# Posable mecha kit with swappable armour

**Who and why**
- Adult model builders who want one mechanical humanoid skeleton that they can pose by hand and dress in different armour.
- No motors and no electronics. The kit is sold as a skeleton with one armour set of 26 shells.

**Look and size**
- Skeleton stands 250 mm tall, within 5 mm.
- Skeleton weighs 280 to 350 g, so that it feels solid in the hand. The armour adds 60 g at most.
- With the armour off, it looks like machinery, with parts that visibly work as the limbs move.

**Posing**
- Each movement on its own, armour on, at least: arm forward 140°, arm sideways 80°, elbow 115°, hip forward 90°, legs apart 50° each, knee 115°, waist 40° each way.
- Fingers bend one by one.
- Holds a 15 g prop at arm's length.
- Stands upright on one foot, and on two with bent knees.
- Keeps a pose for a month at 5 to 35 °C.
- The owner can retighten a slack joint with ordinary hand tools.

**Armour**
- Comes on and off with a screwdriver, without glue.
- Takes hobby accessories with 5 mm pegs.
- Leaves free fixing points for later armour sets.

**Business**
- 150 kits a year.
- Retail price about €400, build cost no more than €200.
- Processes and suppliers are open.

The designer's answer:

## What friction has to hold

Nothing drives this figure, so every joint is a brake. I start with the torques. I budget 316 g for the skeleton and about 50 g for the armour, so the dressed figure weighs 0.366 kg × 9.81 = 3.6 N.

- Arm straight out: 45 g with its shells at 40 mm, and a 15 g prop at 89.5 mm, give 18 + 13 = 31 N mm. I set the shoulder to 0.06 N m.
- Leg straight out: 80 g at 77 mm gives 60 N mm. I set the hip to 0.15 N m.
- Deep bend on two feet: 1.8 N on each thigh, 63.3 mm long, gives 0.11 N m. I set the knee to 0.15 N m.
- One foot, leaning to the toe: 3.6 N × 31 mm = 0.11 N m. I set the ankle to 0.16 N m.
- Waist bent forward with both arms out: 170 g about 40 mm above the pivot at 40° gives 43 N mm, and the arms add 62. I set 0.12 N m, which leaves a thin margin.

The link masses are estimates until the first set is weighed.

## Ball or clamped fork

Ball joints would give three axes in one place. A 10 mm ball at the hip needs 0.15 N m / (0.25 × 5 mm) = 120 N of squeeze at a friction coefficient of 0.25. That squeeze would have to come from a snapped plastic socket, which creeps and can't be retightened. I take single-axis forks with a screw through them.

At hips and shoulders an M3 screw squeezes a fork onto a brass eye 6 mm thick and 11 mm across. Two faces with a mean radius of 3.7 mm need 0.15 / (2 × 0.25 × 0.0037) = 81 N. The eye has 0.04 mm of play on each side, and a thick fork would spend much of the screw's force on closing that. So I slit the hip forks once and the shoulder forks twice, 0.6 mm wide. I estimate that 25 N then closes the play, which is still to be tested. A wave washer on every M2 or M3 hinge screw follows the nylon as it wears, creeps or shrinks in the cold.

The second axis of each hip and shoulder is a steel stub shaft in a nylon loop. Its disc spring gives about 100 N, so two faces with a mean radius of 3.35 mm hold 100 × 0.25 × 2 × 3.35 mm = 0.17 N m. A plain D-shaped socket would rattle outside the brake, so an M1.6 cross screw draws the shaft's flat hard against the fork's. A key on the fork runs in an arc in the loop and ends the swing.

## Bones

The upper arm and thigh also twist, so their blocks turn on a bone screwed into the eye with M4. If the bone alone carries the hip's 150 N mm, its thread core of 3.14 mm sees 150 / 3.04 mm³ = 49 MPa. That is about all that printed nylon can bear, and little for steel. Humerus and femur are therefore stainless steel 303. The tibia, which doesn't twist, is brass, and it clamps the nylon shin frame against the knee's brass eye. The metal also brings the weight that the brief wants.

Two disc springs in series press the twisting blocks against the eye. Together they are squeezed 0.3 mm, so 0.05 mm of bedding-in costs a sixth of the travel. One spring alone would lose a third.

## Knee, elbow and waist

A knee guard fixed to thigh or shin would have to clear the other through 130°. I let the kneecap float on the knee's own axle, with 65° to the thigh and 65° to the shin, so each side clears only half. The price is that the owner sets two angles. The elbow's axis lies 3.5 mm ahead of the bone, so that the forearm folds in front of the upper arm.

The trunk has a twist, a bend, a sideways lean and a second bend at the chest. The waist turns on a brass table whose key stops it at 45° each way.

For the machinery look, twelve telescopic struts span the joints: 1.8 mm stainless rods in brass tubes with a 2 mm bore. They carry no design load. They pivot at both ends and slide as the joint moves.

## 145 nylon pieces for €200

The skeleton needs 145 plastic pieces in 81 shapes. A mould at only €1,000 per shape costs €81,000, or €540 a kit over one year and €180 over three. Milling them at €3 each comes to €435. Both break the budget, so these pieces are PA12, printed in a powder bed and tumbled. They need no draft and can have undercut slots, but the fits must allow for print scatter: 0.2 mm between passing faces, lead-ins at bores, and pin holes printed small and drilled to size. The hinge slots, with their 0.04 mm a side, are closer than the printer holds, so they too must be finished to size.

The budget also keeps metal to where it earns its place. Eyes and turntable are milled brass. The girdle blocks, on which the arms hang, and the foot frames, on which the figure stands, are milled free-cutting steel. Bones, stub shafts, ties and pivot rings are turned. One finger link and one fingertip shape make all 28 finger pieces, and many other pieces serve both sides by being turned over.

The shells are printed in resin and painted silver, for a smoother skin than nylon powder gives. Their basic wall is 1.3 mm, to spare the joints. On most of them, hidden posts reach from the skin down to the skeleton. Twenty-five screws are M2 × 5 and 26 are M1.6, all into brass inserts, as thread-forming screws straight into the nylon would wear their holes if shells are swapped often. The bosses on kneecap and upper arm, 4 mm across, are too slim for M2 inserts.

Screws, nuts, washers, spring pins and inserts are bought. There are no cables or hoses.

## Putting it together

The pelvis comes first, with its two ties and side loops. Waist, spine, and the chest with its head follow. Each leg and arm is built on the bench around its bone, then slides into its fork and takes its large screw. Strut tubes and rods are bonded into their ends beforehand. Threads that a joint would work loose get threadlocker.

With the covers off, the M3 pivots are within reach of a screwdriver or key, except the waist's bend, which lies inside the waist block. The swing shafts' nuts and the twist bones are set on the bench. To reset a swing, the owner takes off the limb and then the loop. The twist of an upper arm or thigh can't be reset yet.

## Check against the brief

- Height: met. 94.8 mm above the hips and 63.3 + 69.7 + 21 = 154 mm below make 248.8 mm, within 245 to 255.
- Mass: to be weighed. The budget is 316 g, and about 50 g for the armour.
- Machinery look: met, with twelve struts that slide.
- Ranges, one movement at a time with the limbs a little apart: met for arm forward (160°, 140° asked), elbow (130°, 115° asked), hip (100°, 90° asked) and knee (130°, 115° asked). Arm sideways (90°, 80° asked), legs apart (60° each, 50° asked) and waist (45° each way, 40° asked) have the travel, but the model first raises arms or thighs by 80° or more. Whether the armour clears with the limbs down has to be worked out, and any shell in the way cut back.
- Combined poses are tighter. With bend and lean both at their ends, the waist turns only about 20°. With the forearm turned in by 30° or more, its guard meets the arm cap at about 20° of elbow.
- Fingers: met, 14 joints a hand.
- Prop: to be tested. The shoulder needs 0.031 N m and is set to 0.06, but the friction coefficient is assumed, and the fingers grip only by the friction of their pins.
- Standing: to be tested. The sole reaches 13 mm behind the ankle, so with the centre of mass about 150 mm up, the upright figure tips backward at about 5°. On one foot it must lean about 10° sideways, to bring its weight over a sole only 10 mm wide.
- A month's pose at 5 to 35 °C: to be tested, above all whether the M3 wave washers still have travel at the 100 N or more that hips (81 + 25 = 106 N) and ankles ask. If not, disc springs must take their place.
- Retightening: partly missed. Most screwed hinges can be reset in place. The four swings, the waist's bend, the sideways lean and the twists of head and forearm need something taken off first. The fingers, on spring pins, and the upper arm and thigh twists can't be reset. Before release, humerus and femur need a nut under the disc springs that the owner can turn, in place of the fixed collar, with the upper arm's twisting block shortened to make room for it. Still to be worked out is how the nut gets there, as an M4 one passes neither the plain 4 mm shaft above nor the anchor's 5 mm seat below, and what keeps the twisting limb from turning it. The model doesn't have this change yet: it still shows the fixed collars on humerus and femur, and the upper arm's twisting block at full length. The buyer has to say whether 28 finger joints that can't be retightened are acceptable.
- Armour by screwdriver: met. All 51 screws go into brass inserts, so that swapping shells doesn't wear the nylon.
- 5 mm pegs: to be tested. The sockets go through thin shell walls, so their grip is short. The holes in back shell and rear skirt are 6 mm wide, and must be narrowed before they can grip a peg.
- Later armour: met. A second pair of inserts in the chest plate and two in the face stay free.
- Build cost: not costed. Printed nylon, few metal pieces and shared shapes serve it. Before release, prices for pieces, painting and assembly have to be added up against the €200.

design.py (build123d, millimetres) builds the pieces and their assembly, and ends with product, the parts list, where each made piece names the folder of its shop programs. Its other words: bodies: what moves as one, the first standing still; joins: how the copies of a body hold; joints: a tree, each at 0 in the pose drawn; loops: pins that close a linkage; order: each copy with the way it comes from, and how far; show: about six seconds of the product at work; beside: lies by the product; yearly: how many are made in a year; spec: the ratings, loads, sizes and flows of such a product; drives: what moves each axis; tools: tool points with their payload. Part 1 of 4:

FILE: design.py
"""Posable mecha kit: a 250 mm skeleton of printed nylon, brass and steel, lying on its back among its 26 shells.

x is the figure's left, y runs toward its head and z out of its chest. Limbs are drawn for the left side, hanging along -y
from their pivot. A point on a plane across an axis is (y, z) across x, (z, x) across y and (x, y) across z, and an angle on
that plane runs from the first of the two toward the second. A box is ((x0, x1), (y0, y1), (z0, z1)).
"""

from contextlib import contextmanager
from math import atan2, cos, degrees, hypot, radians, sin

from build123d import *


def both(half):
    """The span from -half to half."""
    return (-half, half)


def flipped(span):
    return (-span[1], -span[0])


def symmetric(half):
    """A whole outline from the half that lies on the plus side of its first coordinate."""
    return half + [(-u, v) for u, v in reversed(half) if u]


def sides(*points):
    """Each point and its mirror image in the first coordinate."""
    return [(way * u, *rest) for u, *rest in points for way in (1, -1)]


def flat_top(half):
    """A whole section from its right half, with one facet across the middle."""
    return [(-x, z) for x, z in reversed(half)] + half


def worn(point, on, turn=(0, 0, 0)):
    """A shell's place on its link: turned about a point of its own, which lies on a point of the link."""
    return Pos(on) * Rot(*turn) * Pos(point).inverse()


def on_mounts(faces, way):
    """The seats that flanged inserts give, which stand at these points."""
    return [(Vector(face) + Vector(way) * FLANGE_T, way) for face in faces]


# ---------------------------------------------------------------- axes
MIDDLE = 20  # the limbs' middle plane above the floor
WAIST_Y, LEAN_Y, CHEST_Y, NECK_Y, NOD_Y = 23.3, 34, 43.7, 66.5, 78.5
GIRDLE_X, SWING_Y = 11.5, 57
SHOULDER = (39.3, 58)
HIP_X = 27.3
UPPER_ARM, FOREARM, THIGH, SHIN = 40.5, 32, 63.3, 69.7
ELBOW_AHEAD = 3.5  # the elbow's axis lies ahead of the bones, so that the arm folds
ROLL_Y, SOLE_Y = -10.5, -21  # below the ankle's axis
TOE = (-17.5, 17.5)

# Ranges, counted from the straight, upright pose
WAIST_TWIST, WAIST_BEND, SPINE_LEAN, CHEST_BEND = both(45), both(20), both(10), both(20)
NECK_BEND, HEAD_TURN, HEAD_NOD = both(20), both(60), both(30)
GIRDLE_SWING, SHOULDER_SWING, SHOULDER_LIFT = both(15), (-45, 160), (0, 90)
ARM_TWIST, ELBOW_BEND, WRIST_TWIST, WRIST_BEND, FINGER_BEND = both(45), (0, 130), both(90), both(30), (0, 80)
HIP_SWING, HIP_SPREAD, THIGH_TWIST = (-30, 100), (0, 60), both(30)
KNEE_HALF = (0, 65)  # thigh to kneecap, and again kneecap to shin, on one axle
ANKLE_PITCH, ANKLE_ROLL, TOE_BEND = (-30, 60), both(20), (0, 30)

LEFT, RIGHT = 1, -1
POSE = {
    LEFT: dict(lift=24, arm_twist=20, elbow=22, wrist_twist=-20, wrist=-11, hip=2.2, spread=16, thigh_twist=15, ankle=50,
               fingers=[(45, 70, 45), (70, 20, 15), (75, 15, 5), (65, 60, 45)], thumb=(35, 20)),
    RIGHT: dict(lift=30.5, arm_twist=20, elbow=22, wrist_twist=-20, wrist=8, hip=2.2, spread=15, thigh_twist=15, ankle=50,
                fingers=[(10, 35, 65), (30, 60, 60), (25, 55, 60), (75, 20, 25)], thumb=(30, 50)),
}

# ---------------------------------------------------------------- fits and fasteners
UP, DOWN, OUT, HEADWARD = (0, 0, 1), (0, 0, -1), (1, 0, 0), (0, 1, 0)
GAP = 0.2  # between printed faces that pass each other
LEAD = 0.3  # lead-in of bores and tongues
SLIP = 0.04  # to each side of a tongue in its fork, until the screw draws the cheeks shut
TIGHT = 0.05  # the least interference of a spring pin or a knurled seat in nylon; a pin is up to 0.2 larger as sold
DRILL_STOCK = 0.05  # pin holes are drawn as printed, and drilled so much larger
BOND = 0.1  # play for the epoxy round a strut's sleeve or rod
M2_HOLE, M3_HOLE, M4_HOLE = 2.2, 3.2, 4.2
M2_NUT_POCKET, M3_NUT_POCKET, M2_HEAD_POCKET = 4, 5.5, 4.4  # a nut lies snug between its flats, so that the widest print still keeps it from turning
TAPPER_D, TAPPER_PILOT, TAPPER_HOLE, TAPPER_POCKET = 1.6, 1.25, 1.8, 3.3  # thread-forming screws
FINE_INSERT_D, FINE_INSERT_L, FINE_INSERT_DEPTH, FINE_BOSS_D = 2.2, 2.5, 3.3, 4  # M1.6 heat-set inserts for shells, their hole's depth and their bosses
FINE_INSERT_HOLE = FINE_INSERT_D - TIGHT  # their knurl, 2.5 across, melts into this hole; they are drawn without it
INSERT_D, INSERT_L, FLANGE_D, FLANGE_T = 3, 3, 4, 0.4  # M2 heat-set inserts; the flanged ones carry the shells
INSERT_HOLE = INSERT_D - TIGHT  # their knurl, 3.3 across, melts into this hole; they are drawn without it
DISC_D, DISC_T, SHIM_T = 8, 0.4, 0.2  # disc spring EN 16983 B 8 as fitted, about 100 N, on a DIN 988 shim that spares the nylon
STACK_T = DISC_T + SHIM_T
TWIST_STACK_T = 2 * DISC_T + SHIM_T  # a limb's twist has two in series, squeezed 0.3 in all, so that bedding-in leaves its setting
SMALL_DISC_D, SMALL_DISC_BORE, SMALL_DISC_T = 4.8, 2.4, 0.3  # small disc spring under a strut's screw, as fitted
# Every screwed hinge has a wave washer, 0.9 high when free, which makes up for the nylon's wear, creep and shrinking in the cold
WAVE_T, WAVE_D, SMALL_WASHER_D, SMALL_WASHER_T = 0.5, 7, 4.5, 0.3  # fitted height; across the M3 ones; the M2 ones and their flat washer
WAVE_POCKET, SMALL_WAVE_POCKET, SMALL_STACK_T = WAVE_D + 0.3, SMALL_WASHER_D + GAP, WAVE_T + SMALL_WASHER_T
WAVE_SUNK = 1.2  # into a thick cheek, so that the screw stands clear of its lock nut
SLIT = 0.6  # parts a stiff fork's cheeks, so that its wave washer can draw them onto the tongue
SPIGOT_D = 4.8  # the journal of a forearm's twist and of the head's turn
THREAD_DEPTH, TAP_DEPTH, DRILL_DEPTH, M4_CORE = 4.7, 6.1, 7.2, 3.3  # M4 in the brass eyes
FINE_D, FINE_PITCH, FINE_CORE, FINE_POCKET = 1.6, 0.35, 1.25, 3.5  # M1.6 in the steel pieces
PIN_D, PIN_L = 2.15, 6  # strut pins, ISO 8750 2 x 6 at their least free diameter
RING_D, RING_H, RING_FLOOR, RING_CUP, RING_POCKET = 8, 2.4, 0.8, 5.9, 9
BRASS_WASHER_T = 0.5
POST_FLATS, POST_L, POST_STUD = 3, 4, 4

# ---------------------------------------------------------------- brass eyes and bones
EYE_R, EYE_T, EYE_NECK, EYE_BORE, EYE_FILLET = 5.5, 6, 6.4, 3.1, 2.5
EYE_REACH, KNEE_EYE_REACH, KNEE_EYE_STEP = 10, 18, 9
KNUCKLE_STEP = KNEE_EYE_STEP + 0.7  # from the knee's axle to the thigh's lower block
EYE_SLOT = both(EYE_T / 2 + SLIP)
BONE_D, BONE_SEAT_D, BONE_COLLAR_D, BONE_CHAMFER = 4, 5, 6.6, 0.3
TWIST_BLOCK_END = -25  # both upper blocks end here, on the shim of the disc spring
# A bone's seat is knurled for its anchor, and drawn plain
HUMERUS = dict(collar=-27, seat=-32, end=-36.3, pilot=3)  # where each step ends
FEMUR = dict(collar=-36, seat=-45, end=-51, pilot=4)
TIBIA_D, TIBIA_FLANGE_D, TIBIA_FLANGE, TIBIA_STUD_D, TIBIA_END = 5, 6.4, (-58, -56.7), 3, -64

# ---------------------------------------------------------------- swing pivots of hips and shoulders
PELVIS_FACE, GIRDLE_FACE = 14.2, 23.8  # the loops' outer faces
LOOP_WALL = 3.8
STUB_D, STUB_COLLAR_D, STUB_COLLAR_T, STUB_END_D, STUB_END_L = 5, 8, 1.6, 6, 5
STUB_BEARING_L, STUB_THREAD_END = 2.4, -9.6  # inward from the loop's face
STUB_CROSS = 4.4  # the cross screw, outward from the loop's face
STUB_FLAT = 1.8  # from the axis; the M1.6 cross screw is threaded in the shaft, and draws this flat hard against the fork's
STUB_NUT_POCKET = 8.6
KEY_R, KEY_HALF, KEY_DEPTH = (4.3, 6.5), 38, 1.9  # radii, half its angle and its groove's depth: the key that ends a swing, and its arc in the loop

# ---------------------------------------------------------------- pelvis and waist
PELVIS_CENTRE = symmetric([(0, 8), (5.3, 8), (5.3, -5), (4.2, -7), (2.6, -10), (0, -10)])
PELVIS_DEPTH = 12  # to each side of the middle plane
PELVIS_HUB = ((0, PELVIS_FACE - LOOP_WALL), both(5.6), both(5.6))
CODPIECE = symmetric([(0, 0), (4.6, 0), (5.7, -1.2), (3.8, -4.8), (2.8, -8.6), (0, -8.8)])
CODPIECE_HOLE, CODPIECE_FACE, CODPIECE_WAY = (2.2, -3.6), 15.1, (0, -1, 2.8)  # the crotch guard's screws, square to the sloping face
PELVIS_LOOP = [(7.6, 7.8), (12.2, 6.9), (14.2, 4.6), (14.2, -4.4), (12.6, -6.9), (8, -8.3), (7.3, -5.8), (10.4, -3.9), (10.4, 4.2), (7.6, 6)]
PELVIS_LOOP_DEPTH = 11.6
TIE_Y, TIE_Z, TIE_D, TIE_SEAT, TIE_THREAD = 1.2, 8.6, 3.2, 12.5, 5
WAIST_BLOCK = symmetric([(0, 8), (13, 8), (17, 10), (17, 25.3), (15.5, 27.5), (0, 27.5)])
WAIST_DEPTH = (-16.5, 12.7)
WAIST_PLAN = [(10.6, -16.5), (12.5, -13.5), (12.5, -7.3), (17, -7.3), (17, 7.3), (12.5, 7.3), (12.5, 12.7)]
WAIST_CUP_R, WAIST_FLOOR, WAIST_RIM = 13.8, 13.6, (6.5, 19)  # the rim is low in front of z = 6.5
WAIST_MOUTH_R, WAIST_MOUTH_Y, WAIST_MOUTH_HALF = 15.3, 20, 95  # the cup is wider in front, where the abdomen cover swings as the waist bends and turns
WAIST_SCREWS, WAIST_SCREW_SEAT = [(9.9, 3.2), (-9.9, -3.2)], 10.5
TURNTABLE_R, TURNTABLE_Y, TURNTABLE_KEY = 7, (12.3, 16.5), (3, 11.5)  # key: width and reach
SOCKET_HALF, RELIEF_D, RELIEF_INSET = (EYE_NECK / 2 + 0.1, EYE_T / 2 + 0.1), 2, 0.4  # the eye's socket and its drilled corners
TWIST_SCREW_SEAT = 10.3
WAIST_PLATE = symmetric([(0, 17.5), (4.2, 17.5), (5, 19.5), (8.5, 21), (11.7, 22.6), (15.7, 21.2), (15.9, 16.8), (12.7, 15.8), (11.6, 12.3),
                         (7.8, 10.2), (5, 9.9), (6.1, 7.8), (6.1, 5.7), (4.8, 4.5), (6, 1.8), (5, 0.2), (0, 0.2)])
WAIST_FRONT = 16
WAIST_PLATE_SCREW, WAIST_PLATE_SEAT, WAIST_MOUNT = (0, 9.8), 14.7, (7.4, 15.2)
SKIRT_MOUNT, SKIRT_LUG = (7.8, 4), (both(10.6), (1.2, 10), (WAIST_DEPTH[0], -PELVIS_DEPTH - 0.4))  # low, so that the chest can bend back over the rear skirt
WAIST_VENTS, VENT_D = [(11.9, 20.3), (13.7, 19.6), (10.5, 19.1), (12.3, 18.4), (10.9, 17.3)], 0.7
WAIST_GUARD = [(12.7, 25.4), (16.6, 25.7), (20.8, 22.2), (21.4, 17), (20.8, 12.2), (16.8, 9.4), (14.6, 9.4), (14.6, 11), (12.7, 11), (12.7, 15),
               (17, 15), (17, 23.4), (12.7, 23.4)]
WAIST_GUARD_DEPTH, WAIST_GUARD_SCREWS, WAIST_GUARD_SEAT = 9.5, [(18, 3.5), (18, -3.5)], 18.4

# ---------------------------------------------------------------- spine and chest
SPINE_HALF, SPINE_R, LEAN_R, LEAN_TONGUE = 8, 4.5, 4.5, 2.5
LUMBAR = symmetric([(0, 16.5), (7.5, 16.5), (7.5, 27.2), (9.8, 27.8), (10.4, 32), (11.4, 35.2), (9.4, 35.8), (8.6, LEAN_Y), (0, LEAN_Y)])
LUMBAR_DEPTH, LUMBAR_MOUNT = 6, (7.2, 29.6)
LUMBAR_WINDOW_D = 4.8  # joins the slots of the waist's eye and of the spine's tongue, which all but meet
ABDOMEN = symmetric([(0, 40.5), (2.7, 41), (4.3, 43.5), (8.9, 43.5), (10, 40.6), (8.2, 37.7), (4.6, 37.3), (4.6, 36.5), (7.7, 36.2), (8, 33.2),
                     (4.5, 31.6), (4.5, 30.7), (7.7, 29.5), (7.7, 26.8), (4.4, 25.4), (4.4, 24.6), (7.4, 23.4), (7, 21.3), (4, 20), (1.7, 19.8),
                     (1.5, 18), (0, 18)])
ABDOMEN_BACK, ABDOMEN_CROWN = 9.3, [(0, 12.2), (2.4, 12.2), (3.2, 11.6), (10.2, 11.1)]
ABDOMEN_SCREW, ABDOMEN_SEAT = (6.8, 40.7), 10.3
ABDOMEN_SLOT, ABDOMEN_SLOT_TOP, ABDOMEN_SLOT_PITCH = (0.8, 2), 37.3, 4.15
CHEST_CORE = symmetric([(0, CHEST_Y), (11.6, CHEST_Y), (16.3, 49.5), (16.3, 63.5), (15, 64.8), (9, 64.8), (9, 62), (0, 62)])
CHEST_DEPTH = (-14, 11.5)
CHEST_FLANK = [(47.9, 11.5), (60.5, 11.5), (64.8, 6), (64.8, -11), (61.5, -14), (48.8, -14), (CHEST_Y, 0)]
CHEST_SLIT = ((EYE_SLOT[1] - SLIT, EYE_SLOT[1]), (CHEST_Y, 55), CHEST_DEPTH)  # frees each cheek of the chest's bend, between the two plates
CHEST_SHIELD = symmetric([(0, 57.2), (3.7, 57.2), (5.3, 55), (5.4, 51), (4.2, 46.3), (3.3, 42.5), (0, 40.8)])
CHEST_COLLAR = symmetric([(0, 59), (0.6, 59), (0.6, 59.9), (5.1, 59.7), (5.1, 54), (0, 54)])
CHEST_LOBE = [(5.6, 59.3), (8.5, 59.5), (10.9, 58.2), (10.9, 52), (9.9, 50.5), (9.6, 45.8), (6.9, 44), (4.7, 46.3), (4.7, 55)]
CHEST_WING = [(11.3, 58), (11.6, 61.8), (14, 62.5), (16.7, 62), (16.7, 51), (15.8, 48.3), (13.4, 47.1), (11.2, 48.1), (10.1, 51), (10.1, 57)]
CHEST_HORN = [(6.4, 58), (6.6, 63.8), (8.4, 63.8), (9.8, 60.5), (9.8, 58)]
CHEST_FRONT = dict(shield=17, lobe=16, wing=15.3, collar=14.6, horn=13.4)
CHEST_UNDERCUT = [(47.9, 11), (47.9, 13), (40, 14.7), (40, 11)]  # lets the chest bow over the abdomen cover
CHEST_SCREW, CHEST_SEAT, CHEST_MOUNTS = (0, 48.9), 15.4, [(14.1, 59.5), (14.1, 55.2)]
CHEST_HOLES, CHEST_DIMPLES = [(1.7, 52), (-1.7, 52)], [(2.4, 54.2), (0, 53.2), (-2.4, 54.2)]
CHEST_VENT, CHEST_VENT_TOP, CHEST_VENT_PITCH = (2.6, 0.5), (7.9, 56.1), 1.25
CHEST_DOWEL, CHEST_DOWEL_D = (7.5, 54), 2  # two pegs keep the chest plate level, and its screw centres it
CHEST_DOWEL_SLOT = (3.2, 2.4)  # length and width: the pegs' slots in the core take up the scatter of both prints
CHEST_SCREW_BOSS_D = 3.6  # behind the chest plate: a whole wall round its screw, beside the undercut
BACK_PLATE = symmetric([(0, 70.4), (5.4, 70.4), (6.6, 69), (6.6, 63), (8, 61.6), (11, 57), (11, 52), (6, 47.5), (0, 47.5)])
BACK_SCREW, BACK_SEAT, BACK_MOUNT = (6.5, 53), -18, (3.5, 67.6)
GIRDLE_R, GIRDLE_HALF, GIRDLE_NUT_SEAT = 5.6, 5.3, 50.4
GIRDLE_SCREW_SEAT = SWING_Y + GIRDLE_HALF + SMALL_STACK_T  # its washers lie on the block itself, and draw it onto the lower cheek
GIRDLE_RELIEF_D, GIRDLE_NOTCH = 7, 3.2  # that cheek bears only outside this circle; the upper one is open toward the neck
GIRDLE_LOOP = [(17.2, 8), (22, 6.5), (23.8, 3.8), (23.8, -3.8), (22.2, -6.6), (17.2, -8.1), (17.2, -4.2), (20, -4.2), (20, 4.2), (17.2, 4.6)]
GIRDLE_LOOP_DEPTH, GIRDLE_SCREW, GIRDLE_LOOP_SEAT = 7.6, (4.2, 18.6), 6.6
GIRDLE_END, GIRDLE_BORE_FLOOR = GIRDLE_FACE - LOOP_WALL - GIRDLE_X, GIRDLE_FACE + STUB_THREAD_END - 0.3 - GIRDLE_X  # from the pivot
GIRDLE_TAPS, GIRDLE_TAP_DEPTH, GIRDLE_DRILL_DEPTH = [(z, GIRDLE_SCREW[1] - GIRDLE_X) for z in both(GIRDLE_SCREW[0])], 3.4, 4.2

# ---------------------------------------------------------------- neck and head
NECK_R, NECK_HALF, NECK_LUG, NECK_DEPTH = 4, 4, 8.8, 5
NECK_SEATS, NOD_SEATS = (6.6, -5.5), (4.9, -4.9)  # of the screw's washer and of the nut
NECK_TOP, MOUNT_DISC_TOP, MOUNT_TONGUE, MOUNT_R, HEAD_SCREW_SEAT, HEAD_SPIGOT = 72, 74.3, 2.4, 3.2, 69.2, 0.8
PEG_R, PEG_HALF, PEG_H = (2.8, 3.9), 28, 2.2  # radii, half its angle and its height: the peg that ends a twist
HEAD_CORE = symmetric([(0, 86.5), (2.6, 86.5), (4.2, 85), (4.2, 80), (2.6, 78.6), (2.6, 75), (0, 74.6)])
HEAD_DEPTH, HEAD_MOUNTS = (-7, 10.5), [(0, 82.6), (0, 76.9)]
HEAD_POD = [(74.5, -2.5), (74.5, 2.5), (76, 4.2), (81, 4.2), (82.7, 2.5), (82.7, -2.5), (81, -4.2), (76, -4.2)]
HEAD_POD_X, HEAD_EAR = (4.2, 7.8), ((7, 8.4), (74.8, 78), (1.5, 4))
HEAD_SLIT = ((MOUNT_TONGUE + SLIP, MOUNT_TONGUE + SLIP + SLIT), (NECK_TOP, 84), (HEAD_DEPTH[0], 6.5))  # frees each cheek of the nod, behind the face
CROWN = [(85.6, 4.6, -7.5, 9), (88.5, 4.3, -7.5, 8.2), (92.5, 3, -6, 5.5), (94.8, 1.9, -3.5, 2.6)]  # y, half width, back, front
CROWN_SEAT, HELMET_PILOT = 88, (88.3, 6.9)
HORN_MOUNT, MASK_PILOT = (0, 80.4), (79.75, 9.1)  # on the head's back, and across its face
HORN_PEG, HORN_PEG_D, HORN_PEG_L = (0, 77.2), 1.6, 1.7  # keeps the horn from turning

# ---------------------------------------------------------------- shoulder and hip forks, about the large screw
FORK_HALF, PLATE_T, PLATE_SEAT, CROSS_SEAT = 7.5, 2.8, 8.8, 5.6
SHOULDER_TOP, DIMPLE_D, MOUNT_BOSS_D = 13.6, 1.4, 4.8
# The shells' mounts, each as its face and the way it looks. The hip's lie on the fork's upper corner, out of the thigh's path
HOOD_MOUNTS = [((x, SHOULDER_TOP, 0), HEADWARD) for x in (0.7, 7.3)]
HOOD_SLIT = (EYE_SLOT[1] - SLIT, EYE_SLOT[1])  # the shoulder's two slits pass beside the hood's mounts
HIP_MOUNTS = [((6.6, 8.1, way * 4.4), (3, 5, way * 4)) for way in (1, -1)]
SHOULDER_FORK = dict(
    face=GIRDLE_FACE - SHOULDER[0], swing_y=SWING_Y - SHOULDER[1], swing=SHOULDER_SWING, lift=SHOULDER_LIFT, strut=(-8.6, -9.6),
    wall=[(-13.9, -6.4), (-13.9, 2), (-11.6, 4.8), (-10, 10.6), (-8.3, 11.4), (-8.3, -6.4)],
    cheek=[(-8.6, -6.4), (2, -6.4), (6, -4), (9.7, 0.5), (9.7, 7), (13.4, 7.3), (13.7, 11.4), (9.8, 12), (9.8, 13), (5, 13.6), (-8, 13.6), (-8.6, 11)],
    plate=[(-8.1, -5.8), (-2, -9.6), (3.5, -9.6), (6, -8.2), (6.1, -6.2), (11.6, 1.4), (14, 10.4), (10, 11.4), (9, 10.4), (8.9, 12.2), (7.4, 12.3),
           (7.3, 10.4), (5, 11.6), (4.3, 14), (1, 13.8), (-0.3, 11.8), (-3.6, 11.8), (-4.5, 13.8), (-7.7, 13.8), (-9.3, 8.8), (-8.3, 5.2)],
    screws=[(-1.7, 8.8), (8.2, 3.9)], dimples=[], mounts=HOOD_MOUNTS, slits=[HOOD_SLIT, flipped(HOOD_SLIT)])
HIP_FORK = dict(
    face=PELVIS_FACE - HIP_X, swing_y=0, swing=HIP_SWING, lift=HIP_SPREAD, strut=(-8.6, -11.2),
    wall=[(-10.6, -8), (-11.5, -6), (-11.5, 4), (-10.6, 5.6), (-6.3, 5.6), (-6.3, -8)],
    cheek=[(-6.6, -7.8), (-1, -7.8), (3.4, -5.6), (5, -4), (9.2, -1.6), (9.2, 5), (4.5, 7.6), (-2.5, 7.8), (-6.6, 5.4)],
    plate=[(-6.2, -6.9), (-4.2, -8.7), (2.5, -8.7), (4.6, -5), (10.2, -2.1), (10.2, 6.1), (4.4, 8.8), (2.2, 8.1), (-2.4, 8.1), (-6.4, 5.9)],
    screws=[(-0.7, 6.1), (6.6, 0)], dimples=[(3.8, 6.7), (7.9, 4.6)], mounts=HIP_MOUNTS, slits=[both(SLIT / 2)])

# ---------------------------------------------------------------- upper arm and thigh, about the large screw
LIMB_PLAN = [(2.7, 3.7), (3.7, 2.7), (3.7, -2.6), (2.6, -3.7), (-2, -3.7), (-5.2, -1.2), (-5.2, 3.7)]
COVER_X, COVER_SEAT, COVER_SCREW_Z = (3.7, 5.5), 4.7, -3.6
COVER_RIB_X, COVER_RIB_Z = (0.5, 5.1), (-6.8, -5.4)  # stiffens a cover
ANCHOR_R, DOG_R, DOG_HALF, DOG_H = 4.5, 2.7, 35, 2  # the dog under an anchor ends the twist: inner radius, half its angle, and its reach into the lower block
ARM_BOSS, ARM_MOUNT = (both(3), (TWIST_BLOCK_END, -15.5), (0, 5.8)), (0, -19)
ARM_COVER = [(-10.6, -3.5), (-10.6, 1.5), (-12, 3), (-15.5, 3), (-16.5, 2), (-25, 2), (-26.5, 3), (-33, 3), (-33, -0.5), (-36.3, -0.8), (-39.2, -0.4), (-40.2, -1.6),
             (-40.2, -3.6), (-36.3, -6), (-12, -6)]
ARM_COVER_SCREWS, ARM_ANCHOR = [(y, COVER_SCREW_Z) for y in (-14, -21.5, -34.4)] + [(-37.9, -2.5)], (-8, -33.2)
CAP_PILOTS, CAP_BOSS_D, CAP_BOSS_X = [(-18.6, -6.4), (-24.4, -5.8)], 4, (COVER_X[0], 8)  # the arm cap's screws, in bosses at the cover's rear edge
ELBOW_R, ELBOW_TONGUE, ELBOW_HALF = 3.7, 1.5, 3.7
THIGH_COVER = [(-11, -3.5), (-11, 1.5), (-13, 3), (-28, 3), (-29, 2.2), (-30, 3), (-35, 3), (-36, 2.2), (-37, 3), (-43, 3), (-44, 2.2), (-45, 3),
               (-48, 2.5), (-53.4, -1.5), (-53.4, -6), (-12.4, -6)]
THIGH_COVER_SCREWS, THIGH_ANCHOR = [(y, COVER_SCREW_Z) for y in (-14.5, -22.5, -47.5, -51.2)], (-9.3, -45.6)
THIGH_BAND, THIGH_BAND_R, THIGH_SPINE = (-33.5, -28.5), 4.6, (both(1.6), (-33.5, -24), (-5.2, -3.8))
THIGH_MOUNTS, THIGH_MOUNT_X = [(-29.5, 6.4), (-36.5, 6.4)], 6.7  # the thigh guard's, in an ear of the cover beside the strut
THIGH_EAR = [(-25, 2), (-27, 8), (-28, 9), (-38, 9), (-39, 8), (-41, 2)]
THIGH_RIB = ((-4.8, -2), (-22, -16), both(2.4))

# ---------------------------------------------------------------- forearm and hand, about the elbow's and the wrist's axis
HUB_R, HUB_Y, HUB_SPIGOT, WRIST_SCREW_SEAT = 3.6, (-9, -4.4), 3, -26
FOREARM_CORE = ((-3.2, 5.5), (-27, HUB_Y[0]), both(3.9))
WRIST_R, WRIST_TONGUE, WRIST_HALF = 3.4, 2.2, 3.9
FOREARM_COVER = [(7.5, -4.5), (4, -4.4), (-4.2, -4.4), (-7, -7.6), (-2.6, -10.4), (1.4, -10.4), (1.4, -12.2), (-2.6, -13.4), (-2.4, -17), (1.6, -18),
                 (1.6, -19.6), (-2.4, -20.6), (-2.4, -24.6), (2.4, -25.2), (2.6, -27), (7.5, -27)]
FOREARM_COVER_X, FOREARM_COVER_HALF, FOREARM_SCREWS, FOREARM_POSTS = 7.5, 5.5, [-11.4, -24.9], [-14.8, -18.6]
GUARD_PILOT, GUARD_PAD = -6.5, ((3.8, 6), (HUB_Y[0] + GAP, -4.5), both(FOREARM_CORE[2][1] + 1))  # the forearm guard's upper screw
WRIST_STRUT_TOP, WRIST_STRUT_FOOT = (-8.8, -6.8), (-6.5, 0)
PALM_BACK = 5.4
PALM = [(-3.2, -3), (-3.6, -9), (-2.4, -13.4), (-0.1, -14.1), (1.5, -15.5), (3.8, -15.5), (PALM_BACK, -12), (PALM_BACK, -4), (6, 1.5), (3.6, 2), (0, 0)]
PALM_HALF, KNUCKLE, FINGER_PITCH = 7.1, (1.5, -15.5), 3.6
GRIP, PROP_KG = (-3, -17, 0), 0.015
PALM_MOUNT, THUMB_AT, THUMB_TILT = (-8.5, 2.75), (-1.8, -7.6, 9.6), 65
PALM_HORN, PALM_HORN_Z = [(-2, -4.6), (-4.6, -3), (-5.2, -1), (-5.2, 1.2), (-6.2, 2.6), (-5.2, 3.2), (-2, 0)], (3.15, 6.2)  # ends the wrist's bend
THUMB_ROOT = [(0, 0), (2.25, 0), (2.25, 4.5), (-1.3, 4.5), (-1.55, 1.3)]
FINGER_L, FINGER_HALF, FINGER_TONGUE, FINGER_R, FINGER_PLAY = 6, 1.7, 0.6, 1.3, 0.15
FINGER_PIN_D, FINGER_PIN_L, KNUCKLE_PIN_L = 1.05, 3, 14  # 1 mm coiled pins at their least free diameter
FINGER_LINK = [(0, 0), (2.25, 0), (2.45, -3), (2.25, -FINGER_L), (0, -FINGER_L), (-1.55, 1.3 - FINGER_L), (-1.55, -1.3)]
FINGERTIP = [(0, 0), (2.25, 0), (2.1, -2.6), (0.3, -6), (-1, -5.8), (-1.55, -3.6), (-1.55, -1.3)]

# ---------------------------------------------------------------- knee and shin, about the knee's axle
KNEE_INSIDE, KNEE_HALF_WIDTH, KNEE_RING_R, KNEE_PIN, KNEE_SCREW_Z, KNEE_SCREW_SEAT = 3, 5.3, 8.3, (12.2, 7.5), 7.4, 3.9
KNEE_EAR = [(0, 10.3), (1.5, 10.3), (2.5, 9.6)]  # walls in the nut's pocket
KNEE_PLATE = symmetric([*KNEE_EAR, (8.4, 9.6), (8.4, 3.5), (8.6, -3), (7, -6.5), (4.6, -7.2), (3.4, -5.8), (0, -5.8)])
KNEE_ARM = [(7, 4.2), (13.8, 4.4), (15.1, 6), (15.1, 8.8), (13.8, 10.3), (10, 10.3), (7, 9.4)]
KNEE_ARM_X, KNEE_RIB = (1.4, 4.3), ((4.5, 6.8), (4.8, 8), (-5.8, 0))
KNEE_WEDGE = (both(4), (-10, -EYE_R))  # joins the halves of the kneecap's ring behind the axle, between the two bent necks
KNEECAP = [(7.6, 3), (7.6, 10.4), (6.4, 12.2), (-1.6, 12.4), (-2.2, 10.6), (-4.2, 10.6), (-4.8, 12), (-7, 11.4), (-7.6, 9.6), (-7.6, 3)]
KNEE_PILOTS, KNEE_BOSS_D = list(zip(sides((2.6, 4, 12.8)), sides((1, 0, 3)))), FINE_BOSS_D  # the knee guard's two screws, which lean apart
THIGH_STRUT_TOP, SHIN_STRUT_FOOT = (-12.7, 7.5), (-51.2, 7.5)
SHIN_TOP = (both(4.2), (-27, -15.2), (-5.2, 4.2))
SHIN_MIDDLE = ((-3.4, 4.2), (-43, -26), (-5.4, 3.6))
SHIN_WINDOW = ((-4, -1), (-40.5, -29), (-4.2, 2.2))
SHIN_BOTTOM = (both(4.2), (TIBIA_FLANGE[1], -42), both(4.1))
SHIN_TAB, SHIN_TAB_SCREW = ((3.7, 5.3), (-64.6, -55), (-4.8, 0)), (-62.4, -2.6)
SHIN_COVER = [(-15.4, -4), (-15.4, 3.2), (-21, 3.2), (-23, 1.8), (-25, 3.4), (-43, 3.4), (-45, 5), (-52.5, 5), (-54.6, 2.5), (-54.6, -3), (-46, -6.2), (-18, -6.2)]
SHIN_COVER_X, SHIN_COVER_SCREWS, SHIN_COVER_SEAT, SHIN_MOUNTS = (4.2, 6), [(-24.5, -3.8), (-40.5, -3.9)], 5.2, [(-29.2, 3), (-37.2, 3)]
CALF_TOP, CALF_FOOT = (-20.7, -8.7), (-2.5, -10.2)  # the foot is about the ankle's axis

# ---------------------------------------------------------------- ankle and foot, about the ankle's axis
ANKLE_R, ANKLE_ROOF = 4.5, (-20, 45)  # the roof of the fork's slot, whose two faces end the pitch
ANKLE_FORK = [(SHIN + TIBIA_FLANGE[0], -4), (SHIN + TIBIA_FLANGE[0], 3), (5, 4.5), (0, 4.5), (0, -4.3), (5, -4)]
ANKLE_WINDOW, ANKLE_WINDOW_FLOOR = symmetric([(0, 10.5), (1, 10.5), (1.6, 8.8), (0, 6.9)]), 1  # the socket stays a closed ring above and below it
ANKLE_BODY = [(-4.9, -4), (-4.9, 3), (-3.6, 6), (-6.5, 10), (-13.5, 10), (-13.5, -4)]
ANKLE_BODY_HALF, ROLL_R = 5, 3.2
ANKLE_PILOT, ANKLE_KEY, ANKLE_KEY_X = (-7.1, 3), (2.6, 7), 4.3  # the ankle guard's two screws; its keys' width and length, and their grooves' floor
ROLL_SEAT, KEY_HOLE_D = -4, 3.2  # the roll screw's head bears on its washers in the barrel
ROLL_JOURNAL_D = 4  # the rear lug's bore, in which that head lies with as much room as its shank has in the front lug
FOOT_BEAM = (both(4.3), (-17, ROLL_Y - ROLL_R), (-7, 10))
FOOT_REAR_LUG, FOOT_FRONT_LUG = (both(2.9), (-17, -7.7), (-7, -4.4)), (both(1.8), (-17, -7.7), (10, 15.8))
FOOT_FILLET, TOE_STEP = 2.5, (-14, 14)  # where the beam narrows, and the corner of the room for the toe
HEEL = [(SOLE_Y, 8), (SOLE_Y, -13), (-19, -13), (-14.4, -10.5), (-9.6, -10.5), (-9.6, -9.2), (-14, -9.2), (-14, 8)]
HEEL_HALF, HEEL_SCREWS, HEEL_SEAT = 5.4, [(-2, 2.4), (5, -2.4)], -19
INSTEP = [(SOLE_Y, 10.6), (-9.2, 10.6), (-8.4, 12.4), (-10.8, 18), (-12.4, 21), TOE, (SOLE_Y, 21)]
FOOT_HALF, FOOT_SEAM, INSTEP_SCREW = 5.1, 0.15, (-15.2, 12.6)
INSTEP_SEAT, TOE_SEAT, TOE_PIVOT_SEAT, TOE_NUT_SEAT = 3, 3.6, 3.3, 2.5
TOE_R, TOE_TONGUE = 3.1, 1.1
TOE_HALF = [(0, 0), (2.6, 5.6), (1.9, 8.5), (-1.3, 13.4), (-3.5, 13.2), (-3.5, 3.5)]  # about the toe's axis
TOE_BLADE, TOE_SCREW = [(0, 0), (1.2, 2.6), (1.2, 7.4), (2.1, 8.4), (-1, 13.6), (-3.5, 13), (-3.5, 3.6)], (-0.8, 8)

# ---------------------------------------------------------------- telescopic struts, about an end's pivot, which lies along z
ROD_D, SLEEVE_BORE, THIN_SLEEVE, THICK_SLEEVE = 1.8, 2, 3, 4
ROD_L, CALF_ROD_L, WRIST_ROD_L = 25, 30, 15
LONG_SLEEVE_L, SHORT_SLEEVE_L, KNEE_SLEEVE_L = 22, 13, 21
LUG_R, LUG_HALF, GLAND_L = 2.3, 1, 5.6
STRUT_COLLAR = (0.7, 3.4)  # round the socket of a knee strut's end: how far it stands out, and its length
SIDE_PAIR = [(-1.2, 0.6), (-4.6, -0.6)]  # the twin sleeves under the arm and inside the thigh
SIDE_LUG, SIDE_CHEEK, SIDE_BACK = (0.1, 4.1), (4.2, 5.8), -7
SIDE_WIDTH, SIDE_EAR = (-3, 2.8), -4.6
SIDE_HEAD, SIDE_SOCKET, SIDE_FOOT = (-8.5, -2.9), -4, (2.9, 6.6)
CALF_PAIR, SINGLE = [(1.7, 0), (-1.7, 0)], [(0, 0)]
# Ends: half width across and along the pivot, where the slot ends, where the socket begins and ends
CALF_HEAD = dict(across=2.5, along=4, slot=2.7, socket=(3.5, 8.5), bores=CALF_PAIR, d=THIN_SLEEVE)
CALF_EYE = dict(across=2.5, along=3.6, slot=5.8, socket=(6.4, 10.2), bores=CALF_PAIR, d=ROD_D)
WRIST_HEAD = dict(across=2.6, along=3, slot=2.6, socket=(3.2, 6.6), bores=SINGLE, d=THIN_SLEEVE)
WRIST_EYE = dict(across=2.3, along=3, slot=2.6, socket=(3.1, 5.8), bores=SINGLE, d=ROD_D)
THIGH_HEAD = dict(across=3, along=3.1, slot=2.6, socket=(7, 11), bores=SINGLE, d=THICK_SLEEVE, mount=True)
SHIN_EYE = dict(across=3, along=3.3, slot=2.6, socket=(7, 11), bores=SINGLE, d=ROD_D, mount=True)
THIGH_LINK = dict(across=1.9, along=1.9, socket=(4, 8), d=ROD_D)
SHIN_LINK = dict(across=3, along=3, socket=(4.5, 8.8), d=THICK_SLEEVE)
LINK_TONGUE, STRUT_MOUNT_Y = 1.2, -4.9

# ---------------------------------------------------------------- shells, each as it lies on its rim
# A row is (y, its section as (x, z) from left to right); a symmetric shell gives the half from its crown outward.
SHELL_WALL, PORT_D, PORT_RING = 1.3, 5, 7.6
# Under each screw hole a post reaches down to its seat on the skeleton, and leaves a floor under the screw's head
POST_WALL, POST_FLOOR, POST_REACH = 0.9, 2, 16
M2_SHELL = dict(hole=M2_HOLE, bore=3.9)  # small pan head M2 x 5 (JIS B 1111, head 3.5), which goes 3 mm into an insert
FINE_SHELL = dict(hole=TAPPER_HOLE, bore=TAPPER_POCKET)  # cheese head M1.6 x 5 (ISO 1207, head 3), which goes 3 mm into an insert
FOREARM_SHELL = dict(FINE_SHELL, floor=3)  # a thicker floor keeps both points clear of the twist's hub and washers

HELMET = [(15.5, [(0, 4), (2.4, 3.6), (4, 2), (4.6, 0)]), (11, [(0, 10), (5, 8.6), (8.8, 4.6), (10, 0)]), (3, [(0, 15), (6.4, 12.8), (11.2, 6.6), (12.6, 0)]),
          (-4, [(0, 15.4), (5.6, 13.4), (9.6, 7.4), (10.8, 0)]), (-9.4, [(0, 11.6), (4, 10), (6.4, 5.6), (7.4, 0)])]
HELMET_CREST = [(17, [(0, 5), (0.8, 4.6), (1.2, 0)]), (13, [(0, 11), (2.3, 10), (2.8, 0)]), (6.5, [(0, 15.6), (3.3, 14.2), (3.6, 0)]),
                (1, [(0, 15), (2.8, 14), (3.2, 0)])]
HELMET_BROW = [(1.8, [(0, 16.5), (3.4, 16.8), (3.8, 0)]), (-0.2, [(0, 19), (3.1, 16.6), (3.4, 0)]), (-7.8, [(0, 17.6), (0.4, 17.1), (0.7, 0)])]
HELMET_VISOR = [(0, 0.6), (3.3, 1.4, 0.4), (8.2, -4), (6.4, -8), (0, -8)]
HELMET_FACE = [(0, -7.9), (1.8, -6), (3.6, -5.6), (4.7, -6.2), (4.9, -8.4), (3.2, -9), (3.2, -12), (0, -12)]
HELMET_CHEEK = [(-1.4, [(9.6, 0), (9.6, 5.6), (10.9, 6), (12, 0)]), (-8.7, [(6.2, 0), (6.9, 9.6), (8.5, 10), (9.9, 0)]),
                (-12.4, [(6.4, 0), (6.6, 5.6), (7.6, 5.8), (8.2, 0)])]
HELMET_JAW = [(-9.2, 0), (-12.6, 5), (-12.6, 0)]
HELMET_HOLE = ((6.6, 6, 11.2), (0.5, 0.4, 0.8))
HELMET_KEEL = [(87, 9), (88.6, 8.8), (92.6, 5.7), (97, 5.7), (97, 22), (87, 22)]  # about the head: it lies against the crown, so that the helmet can't tip

MASK = [(7.2, [(0, 4), (3.6, 3), (5, 0)]), (3.6, [(0, 7.6), (5.6, 5.2), (7, 0)]), (-3, [(0, 7), (4.4, 4.8), (5.8, 0)]), (-5.9, [(0, 5), (2.4, 3.4), (3.2, 0)])]
MASK_OPENING = [(0, 1), (1.3, 1.6), (1.7, 2.8), (4.1, 2.7), (4.1, 1.3), (3.3, 0.8), (3.5, -1.5), (2.5, -2), (2.6, -3.8), (0.8, -4.6), (0, -4)]

MASK_RIBS, MASK_STUD = [(both(0.6), (1.2, 4), (6, 7.9)), (both(0.8), (-5.8, -4.2), (4.4, 6.6))], (5.6, 1.8)
MASK_HOLE, MASK_NOTCH = (6.2, 0.7, 1.5), (both(4.4), (2.9, 9), (-1, 3.4))  # its flanks' screws, and the room for the head

HORN = [(0, -13.3), (3.3, -12), (8.3, -7.8), (10.5, -2), (15.2, 13), (17.9, 15.8), (15.6, 5), (12.4, -7.6), (6.4, -18), (0, -21)]
HORN_T, HORN_HOLE, HORN_RIB = 2.2, (0, -16), (both(0.6), (-20.4, -17.6), (1, 2.8))

BACK_SHELL = [(9.4, [(0, 2.6), (6, 2), (8, 0)]), (2, [(0, 10), (6.2, 7), (8.6, 0)]), (-8, [(0, 10.6), (6.4, 7.4), (8, 0)]),
              (-20.6, [(0, 7), (5, 4.4), (6.4, 0)])]
BACK_SHELL_PLAN = [(0, 9), (3, 8), (7.6, 3.4), (9, 3.4), (9, -7), (7.6, -7.4), (5.6, -16), (0, -20.4)]
BACK_WING = [(6, -1), (10.6, -1), (17.4, -3.6), (18.2, -6.4), (12.6, -12), (7.4, -8), (6, -8)]
BACK_WING_ROOF = [(0, [(5, 8.6), (13.4, 10), (19, 7)]), (-6, [(5, 6), (13.2, 9.8), (19, 6.4)]), (-13, [(5, 3.4), (12.4, 6.4), (19, 3)])]
BACK_POD = [(9, -1.6), (11, 8.8), (17.4, 8.8), (17.4, -5.4), (13.3, -7.8)]
BACK_POD_SIDE = [(-8, 0), (-8, 6), (-4.5, 7), (-1.6, 8.4), (9, 7), (9, 0)]
BACK_SHELL_PORT = (0, -12)

BREAST = [(6.2, [(0, 11.4), (5.6, 12), (10.3, 8), (10.8, 0)]), (-4, [(0, 14), (3.4, 13.6), (9.9, 8.4), (10.7, 0)]),
          (-22, [(0, 7), (2.4, 6.4), (8, 3.4), (8.6, 0)])]
BREAST_PLAN = [(0, 6.1), (10.4, 6.1), (10.2, -4), (9.6, -7, 1.7), (0, -21.6)]
BREAST_STEPS = [[(0, -13), (9.8, -5.4), (12, -5.4), (12, -23), (0, -23)], [(0, -17.4), (8.6, -10.4), (12, -10.4), (12, -23), (0, -23)]]
BREAST_ARM = [(9.6, [(-6.4, 0), (-6, 4), (0.8, 9.6), (19.2, 2.6), (22, 2.6), (22, 0), (17.6, 0), (1.4, 6.8), (-4.4, 2.8), (-4.6, 0)]),
              (20.6, [(-4.2, 0), (-3.8, 3.4), (4.2, 7.6), (19.2, 2.4), (22, 2.4), (22, 0), (17.6, 0), (4.6, 4.9), (-2.2, 2.2), (-2.4, 0)])]
BREAST_ARM_PLAN = [(9.7, -7), (10.3, 0.6, 0.5), (13, 19), (10.8, 20.4), (12.4, 25.3), (18.6, 25.3), (20.4, 22), (19.9, 19), (20, 4), (18.2, -4), (14, -7)]
BREAST_PORT, BREAST_STEP, BREAST_SLOT, BREAST_TAB = (0, -4.5, 14.1), 0.6, 1.2, (14, 7)
BREAST_BOSS = [(0, -1, 1.3), (3.7, -4.5, 0.5), (0, -9.4)]

CROTCH_FOOT = [(0, 7.6), (3, 8), (5.3, 5.5), (4.2, 1), (3.9, -5.8), (0, -7.4)]
CROTCH_TOP = [(0, 5.2), (2.8, 7.2), (4.6, 5), (3.2, 0.8), (2.7, -4.5), (0, -6.6)]
CROTCH_H, CROTCH_RIB = 3.6, symmetric([(0, 5.1), (0.35, 5.1), (0.8, -5.6), (0, -6.4)])

FRONT_SKIRT_PLAN = [(0, 21.8, -0.6), (15.8, 18.4, -0.5), (15.8, 6.8), (8.8, 0.6), (8, -16.8), (4.4, -21), (0, -20.9)]
FRONT_SKIRT = [(23, [(0, 3.8), (17, 1.6)]), (-22, [(0, 14.6), (17, 9.4)])]
FRONT_SKIRT_TONGUE = [(23, [(0, 11.8), (17, 5.6)]), (-22, [(0, 5.8), (17, 0.2)])]
FRONT_SKIRT_NOTCH = [(-16.4, 7), (-21.4, 7), (-21.4, 3.9)]
FRONT_SKIRT_PORT = (0, 10.9, 8.5)
FRONT_SKIRT_BOSS = [(0, 16.3, 0.9), (5, 11.3, 0.7), (0, 5.4)]

REAR_SKIRT_PLAN = [(0, 27.8), (10, 22), (15.5, 19.8), (15.5, -3.2), (0, -25.2)]
REAR_SKIRT = [(29, [(0, 3), (17, 0.8)]), (14.4, [(0, 8), (17, 3.2)]), (-26, [(0, 2.6), (17, 0.3)])]
REAR_SKIRT_PANEL = [(0, 27.8), (10, 22), (10, -3.7), (0, -11.6)]
REAR_SKIRT_PORT = (0, 13.6, 8.9)
REAR_SKIRT_BOSS = [(0, 19.6, 0.6), (5.9, 14.4, 0.5), (0, 6.8)]

HOOD = [(-22, flat_top([(6.8, 24), (12.2, 17.6), (13.4, 0)])), (-10, flat_top([(7.3, 24.6), (12.6, 18.6), (13.6, 0)])),
        (-2, flat_top([(6.8, 24), (12.3, 16.6), (13.2, 0)])), (9.6, flat_top([(1.8, 20.6), (8.2, 11.6), (10.4, 0)]))]
HOOD_NOSE = [HOOD[-1], (20.8, flat_top([(0.3, 9), (0.7, 7), (0.8, 0)]))]
HOOD_CHIN = [(0, 0), (21, 7.4), (21, 0)]  # under the nose, for the raised arm's guard
HOOD_OPENING = [(-13.2, 28), (-13.2, 24), (-16.6, 19), (-17.4, 13), (-21.4, 6), (-20.6, 0), (-23, 0), (-23, 28)]
HOOD_LIP = [(-18, 28), (-11, 28), (-11, 23.6), (-14.6, 18), (-18, 18)]
HOOD_PORT = ((12.5, -10.9, 18.7), (0.84, 0, 0.54))

CAP = [(11, [(-7.6, 0), (-4.6, 5.4), (3, 7), (9, 5.4), (13.4, 0)]), (2.6, [(-7.8, 0), (-5.4, 7.4), (2, 10), (9, 7.4), (13.9, 0)]),
       (-12, [(-7, 0), (-4.4, 5.4), (1, 7.4), (8, 5.4), (13, 0)])]
CAP_PLAN = [(-3, 9.4), (7.6, 9.6), (9.2, 4.4), (12.4, 3.6), (13.8, -1.6), (9.4, -2.2, -0.6), (2.4, -9.6), (-1.4, -10.6), (-5.6, -8.4), (-9, -3.7), (-9, 2.6)]
CAP_PANEL = [(-2.8, 2.2), (-0.4, 5), (4.6, 6.3), (8.2, 1.2, -0.8), (1.6, -9), (-1.6, -9.2)]

VAMBRACE = [(24.5, [(-18, 0), (-11.4, 5.6), (-7.4, 7), (-4.8, 5.6), (-3.6, 0)]), (13, [(-16.4, 0), (-10, 7.5), (-2.5, 10.5), (3.6, 7.5), (5, 0)]),
            (2, [(-15, 0), (-9, 7.5), (0.5, 10.5), (5.6, 7.8), (7, 0)]), (-8, [(-13.6, 0), (-5, 7.5), (4.5, 10.5), (9.6, 7.8), (11, 0)]),
            (-22.5, [(-7, 0), (2, 7), (9.6, 9), (14.6, 6), (15.8, 0)])]
VAMBRACE_PLAN = [(-3.6, 23.3), (0, 23.3), (18, 10), (18, -17, 0.5), (-1.5, -21.2, -3.9), (-12.8, -7.2), (-15.4, -5.2, -1.3), (-8.9, 4), (-8.6, 19.3)]
VAMBRACE_CUFF = [(-17, -1.6), (-11.4, -2.4, 4.3), (4.7, -22), (-17, -22)]
VAMBRACE_SLOT = [(2.4, 0.9), (5, 1.7, -0.5), (10, -9.6), (7.4, -10.8, 0.6)]
VAMBRACE_PORT = ((1.2, 12.6, 9.8), (0.5, 0.2, 0.84))

HAND_PLATE = [(0, 5.6), (3.6, 5.6), (4.3, 3), (5.5, 1.3), (3.9, -6), (0, -6)]
HAND_PLATE_ROWS = [(6, [(0, 2), (6, 1.2)]), (3.2, [(0, 3.2), (6, 2.2)]), (-6.5, [(0, 2.6), (6, 1.4)])]

TASSET = [(15, [(-9, 0), (-1, 4.9), (8, 6.9), (15, 5.1)]), (3, [(-18, 0), (-9, 5.5), (4.8, 10.3), (15, 7.1), (19, 0)]),
          (-2, [(-26, 0), (-21, 6.1), (3.6, 11.8), (16, 7.5), (20.4, 0)]), (-16.5, [(-26, 0), (-21, 5.1), (2, 10), (12, 6.5), (15, 0)])]
TASSET_PLAN = [(7.9, 14.3), (13.6, 9.8), (14.3, 4.2), (17.9, -1), (19.4, -5.5), (14.3, -15.5), (2.7, -9.8), (-18.8, -8.6), (-21.1, -2), (-14.6, 1),
               (-7.9, 2.3), (-2.6, 6.3), (1.1, 11.6)]
TASSET_OPENINGS = [((-14, 10), (-20, -5), (-1, 12)), ((0, 16), (8, 16), (-1, 12))]  # its rim is left off toward the thigh and the waist
TASSET_PORT, TASSET_DIMPLE = (3.5, -1.9, 11.9), ((13, -8, 7), (0.6, 0, 0.8))
TASSET_BOSS = [(4.6, 3.2, 0.5), (8, -2, 0.6), (3.2, -7, 0.6), (-1.4, -1.6, 0.5)]

CUISSE = [(19.5, [(-18, 0), (-16, 6.5), (-5.5, 12), (5, 9), (9, 0)]), (9, [(-14.4, 0), (-14, 7), (-1, 13), (10.4, 9), (13.8, 0)]),
          (-1, [(-7.4, 0), (-6.6, 7), (3, 12.5), (9.4, 10.2), (13.8, 0)]), (-10, [(-4.2, 0), (-4, 6), (3, 11.5), (10.2, 10), (16, 0)]),
          (-25, [(-2.2, 0), (-2, 6), (3, 11), (11.4, 10), (21, 0)])]
CUISSE_PLAN = [(-15.2, 18.2), (-5.6, 18.8), (3.2, 17.2), (10.4, 9.4), (15, 8), (23, -20), (19.4, -24), (10.8, -18.6), (-5, -20.8), (-15.8, -20.8),
               (-15.8, 12)]
CUISSE_PANELS = [(-5.8, 20, -1.7), (6.4, 5.2, -3.9), (8, -20), (11, -26), (24, -26), (24, 20)]
CUISSE_PORT, CUISSE_DIMPLE = ((-12.4, 9.6, 9.4), (-0.3, 0, 0.95)), (-6.6, 11.6, 12)

KNEE_GUARD = [(6.6, flat_top([(4.2, 25.2), (7.2, 20.6), (10.6, 11), (12, 0)])), (-4, flat_top([(2.2, 25), (5.2, 20.6), (7.8, 11), (9, 0)])),
              (-11.4, flat_top([(0.9, 20.6), (3.4, 17.6), (5, 9), (5.6, 0)])), (-21, flat_top([(0.8, 7.8), (2.2, 6), (3.6, 3), (4.2, 0)])),
              (-24.6, flat_top([(0.1, 3), (0.3, 2.4), (0.6, 1.2), (0.8, 0)]))]
KNEE_HORN = [(0, [(9, 0), (7, 15), (8.4, 16), (10.8, 0)]), (5, [(10.4, 0), (7.6, 18), (10.4, 19), (12.6, 0)]),
             (12, [(12.6, 0), (10, 12), (13.8, 12.4), (15.2, 0)]), (17.4, [(13, 0), (11.6, 5), (16.2, 4), (16.9, 0)])]
KNEE_PORT, KNEE_DIMPLE = ((0, -6.4, 24.4), (0, -0.55, 0.83)), ((5.9, -4.4, 17.4), (0.95, 0, 0.3))
KNEE_BOSS = [(0, 3.4, 1.2), (3.7, 0, 0.4), (0, -5.8)]

GREAVE = [(22, flat_top([(5.6, 8.6), (10, 4.6), (11.4, 0)])), (6, flat_top([(3.6, 16), (7.9, 8), (9.4, 0)])),
          (-11, flat_top([(6.2, 16.8), (11.4, 7), (13, 0)])), (-25, flat_top([(6.8, 12.4), (10.6, 6), (11.8, 0)]))]
GREAVE_PLAN = [(0, 6), (2.6, 6.2), (3.7, 7.6), (7.4, 21.4), (15, 19), (15, -23.4), (11, -23.4), (5.6, -18.6, -0.6), (0, -11.4)]
GREAVE_PORT = ((12.6, -10.6, 6), (0.95, 0, 0.3))

ANKLET = [(0, -5.6), (3.4, -4.8), (5.8, -2), (6.2, 10), (8, 10), (8.2, -1.6), (7, -7.4, 1), (0, -12.4)]
ANKLET_SIDE = [(12, 0), (12, 4.4), (9, 5.4), (8.4, 4.4), (1, 6.6), (-2.6, 7), (-4.4, 11), (-6.4, 11), (-6.8, 9.8), (-8.4, 9.8), (-8.8, 8.6), (-10.4, 8.6),
               (-10.8, 7.4), (-13, 7), (-13, 0)]
ANKLET_END, ANKLET_ROOM = ((5.4, 8.6), (8.4, 11.4), (0, 5.8)), [(0, -1), (5.8, -1), (5.4, -6.6, 0.8), (0, -10.4)]
ANKLET_HOLE = (5.4, 1.5)  # for an M1.6 x 6 screw on each side
ANKLET_FRONT = [(0, 11.4), (3.8, 10.6), (6.4, 7.2), (9, 6.6), (9, 0), (0, 0)]

# Where they are worn, in the coordinates of their link, and the seats of their screws, each as a point and the way it looks.
# So placed, they leave every joint its whole range
BREAST_SLANT = 38  # the breastplate juts out so far, that its tip passes over the front skirt
WORN = {
    "Helmet": dict(place=worn((0, 4.4, 2.6), (0, *HELMET_PILOT)), seats=list(zip(sides((CROWN[0][1], *HELMET_PILOT)), sides(OUT))), **FINE_SHELL),
    "Face mask": dict(place=worn((0, *MASK_HOLE[1:]), (0, *MASK_PILOT))),
    "Horn": dict(place=worn((*HORN_HOLE, 0), (*HORN_MOUNT, HEAD_DEPTH[0] - FLANGE_T), (0, 180, 0)),
                 seats=on_mounts([(*HORN_MOUNT, HEAD_DEPTH[0])], DOWN), **M2_SHELL),
    "Back shell": dict(place=worn((0, 4.4, 0), (0, BACK_MOUNT[1], -MIDDLE), (0, 180, 0)),
                       seats=on_mounts(sides((*BACK_MOUNT, FLANGE_T - MIDDLE)), DOWN), **M2_SHELL),
    "Breastplate": dict(place=worn((0, 23, 1.8), (0, CHEST_MOUNTS[0][1], CHEST_FRONT["wing"] + FLANGE_T), (-BREAST_SLANT, 0, 0)),
                        seats=on_mounts(sides((*CHEST_MOUNTS[0], CHEST_FRONT["wing"])), UP)),
    "Crotch guard": dict(place=worn((0, 3.2, 0), (0, CODPIECE_HOLE[1], CODPIECE_FACE), (degrees(atan2(-CODPIECE_WAY[1], CODPIECE_WAY[2])), 0, 0)),
                         seats=[(at, CODPIECE_WAY) for at in sides((*CODPIECE_HOLE, CODPIECE_FACE))], **FINE_SHELL),
    "Front skirt": dict(place=worn((0, 11.9, 0), (0, WAIST_MOUNT[1], WAIST_FRONT)), seats=[(at, UP) for at in sides((*WAIST_MOUNT, WAIST_FRONT))], **M2_SHELL),
    "Rear skirt": dict(place=worn((0, 6.4, 0), (0, SKIRT_MOUNT[1], WAIST_DEPTH[0] - FLANGE_T), (0, 180, 0)),
                       seats=on_mounts(sides((*SKIRT_MOUNT, WAIST_DEPTH[0])), DOWN), **M2_SHELL),
    "Shoulder hood": dict(place=worn((0, -3.3, 24.6), (4, 24.8, 0), (-90, -36, -90)),  # over the shoulder fork, its nose tilted up for the raised arm
                          seats=on_mounts([at for at, _ in HOOD_MOUNTS], HEADWARD), **M2_SHELL),
    "Arm cap": dict(place=worn((-5.4, -1.1, 6.3), (13, -21.6, -6.2), (38, 58, 128)),  # round the upper arm's outer side
                    seats=[((CAP_BOSS_X[1], *at), OUT) for at in CAP_PILOTS], **FINE_SHELL),
    "Forearm guard": dict(place=worn((7.5, -4.5, 8.8), (16.4, -15.7, 0), (0, 50, -24)),  # its slot over the standoffs; an M1.6 x 8 replaces the cover's lower screw
                          seats=[((FOREARM_COVER_X, y, 0), OUT) for y in (GUARD_PILOT, FOREARM_SCREWS[1])], **FOREARM_SHELL),
    "Hand guard": dict(place=worn((0, 1.1, 0), (PALM_BACK, PALM_MOUNT[0], 0), (0, 90, 0)),
                       seats=[((PALM_BACK, PALM_MOUNT[0], z), OUT) for z in both(PALM_MOUNT[1])], **FINE_SHELL),
    "Hip guard": dict(place=Pos(10.5, 14.6) * Rot(0, 0, 52) * worn((0.9, -1.9, 8.9), (0, 0, 0), (0, 90, -8)),  # flares over the hip fork's corner
                      seats=[seat for at, way in HIP_MOUNTS for seat in on_mounts([at], Vector(way).normalized())], **M2_SHELL),
    "Thigh guard": dict(place=worn((11.6, -1.8, 5.6), (10, -33, 6.4), (0, 43, -10)),  # round the thigh's front and outer side
                        seats=on_mounts([(THIGH_MOUNT_X, *at) for at in THIGH_MOUNTS], OUT), **M2_SHELL),
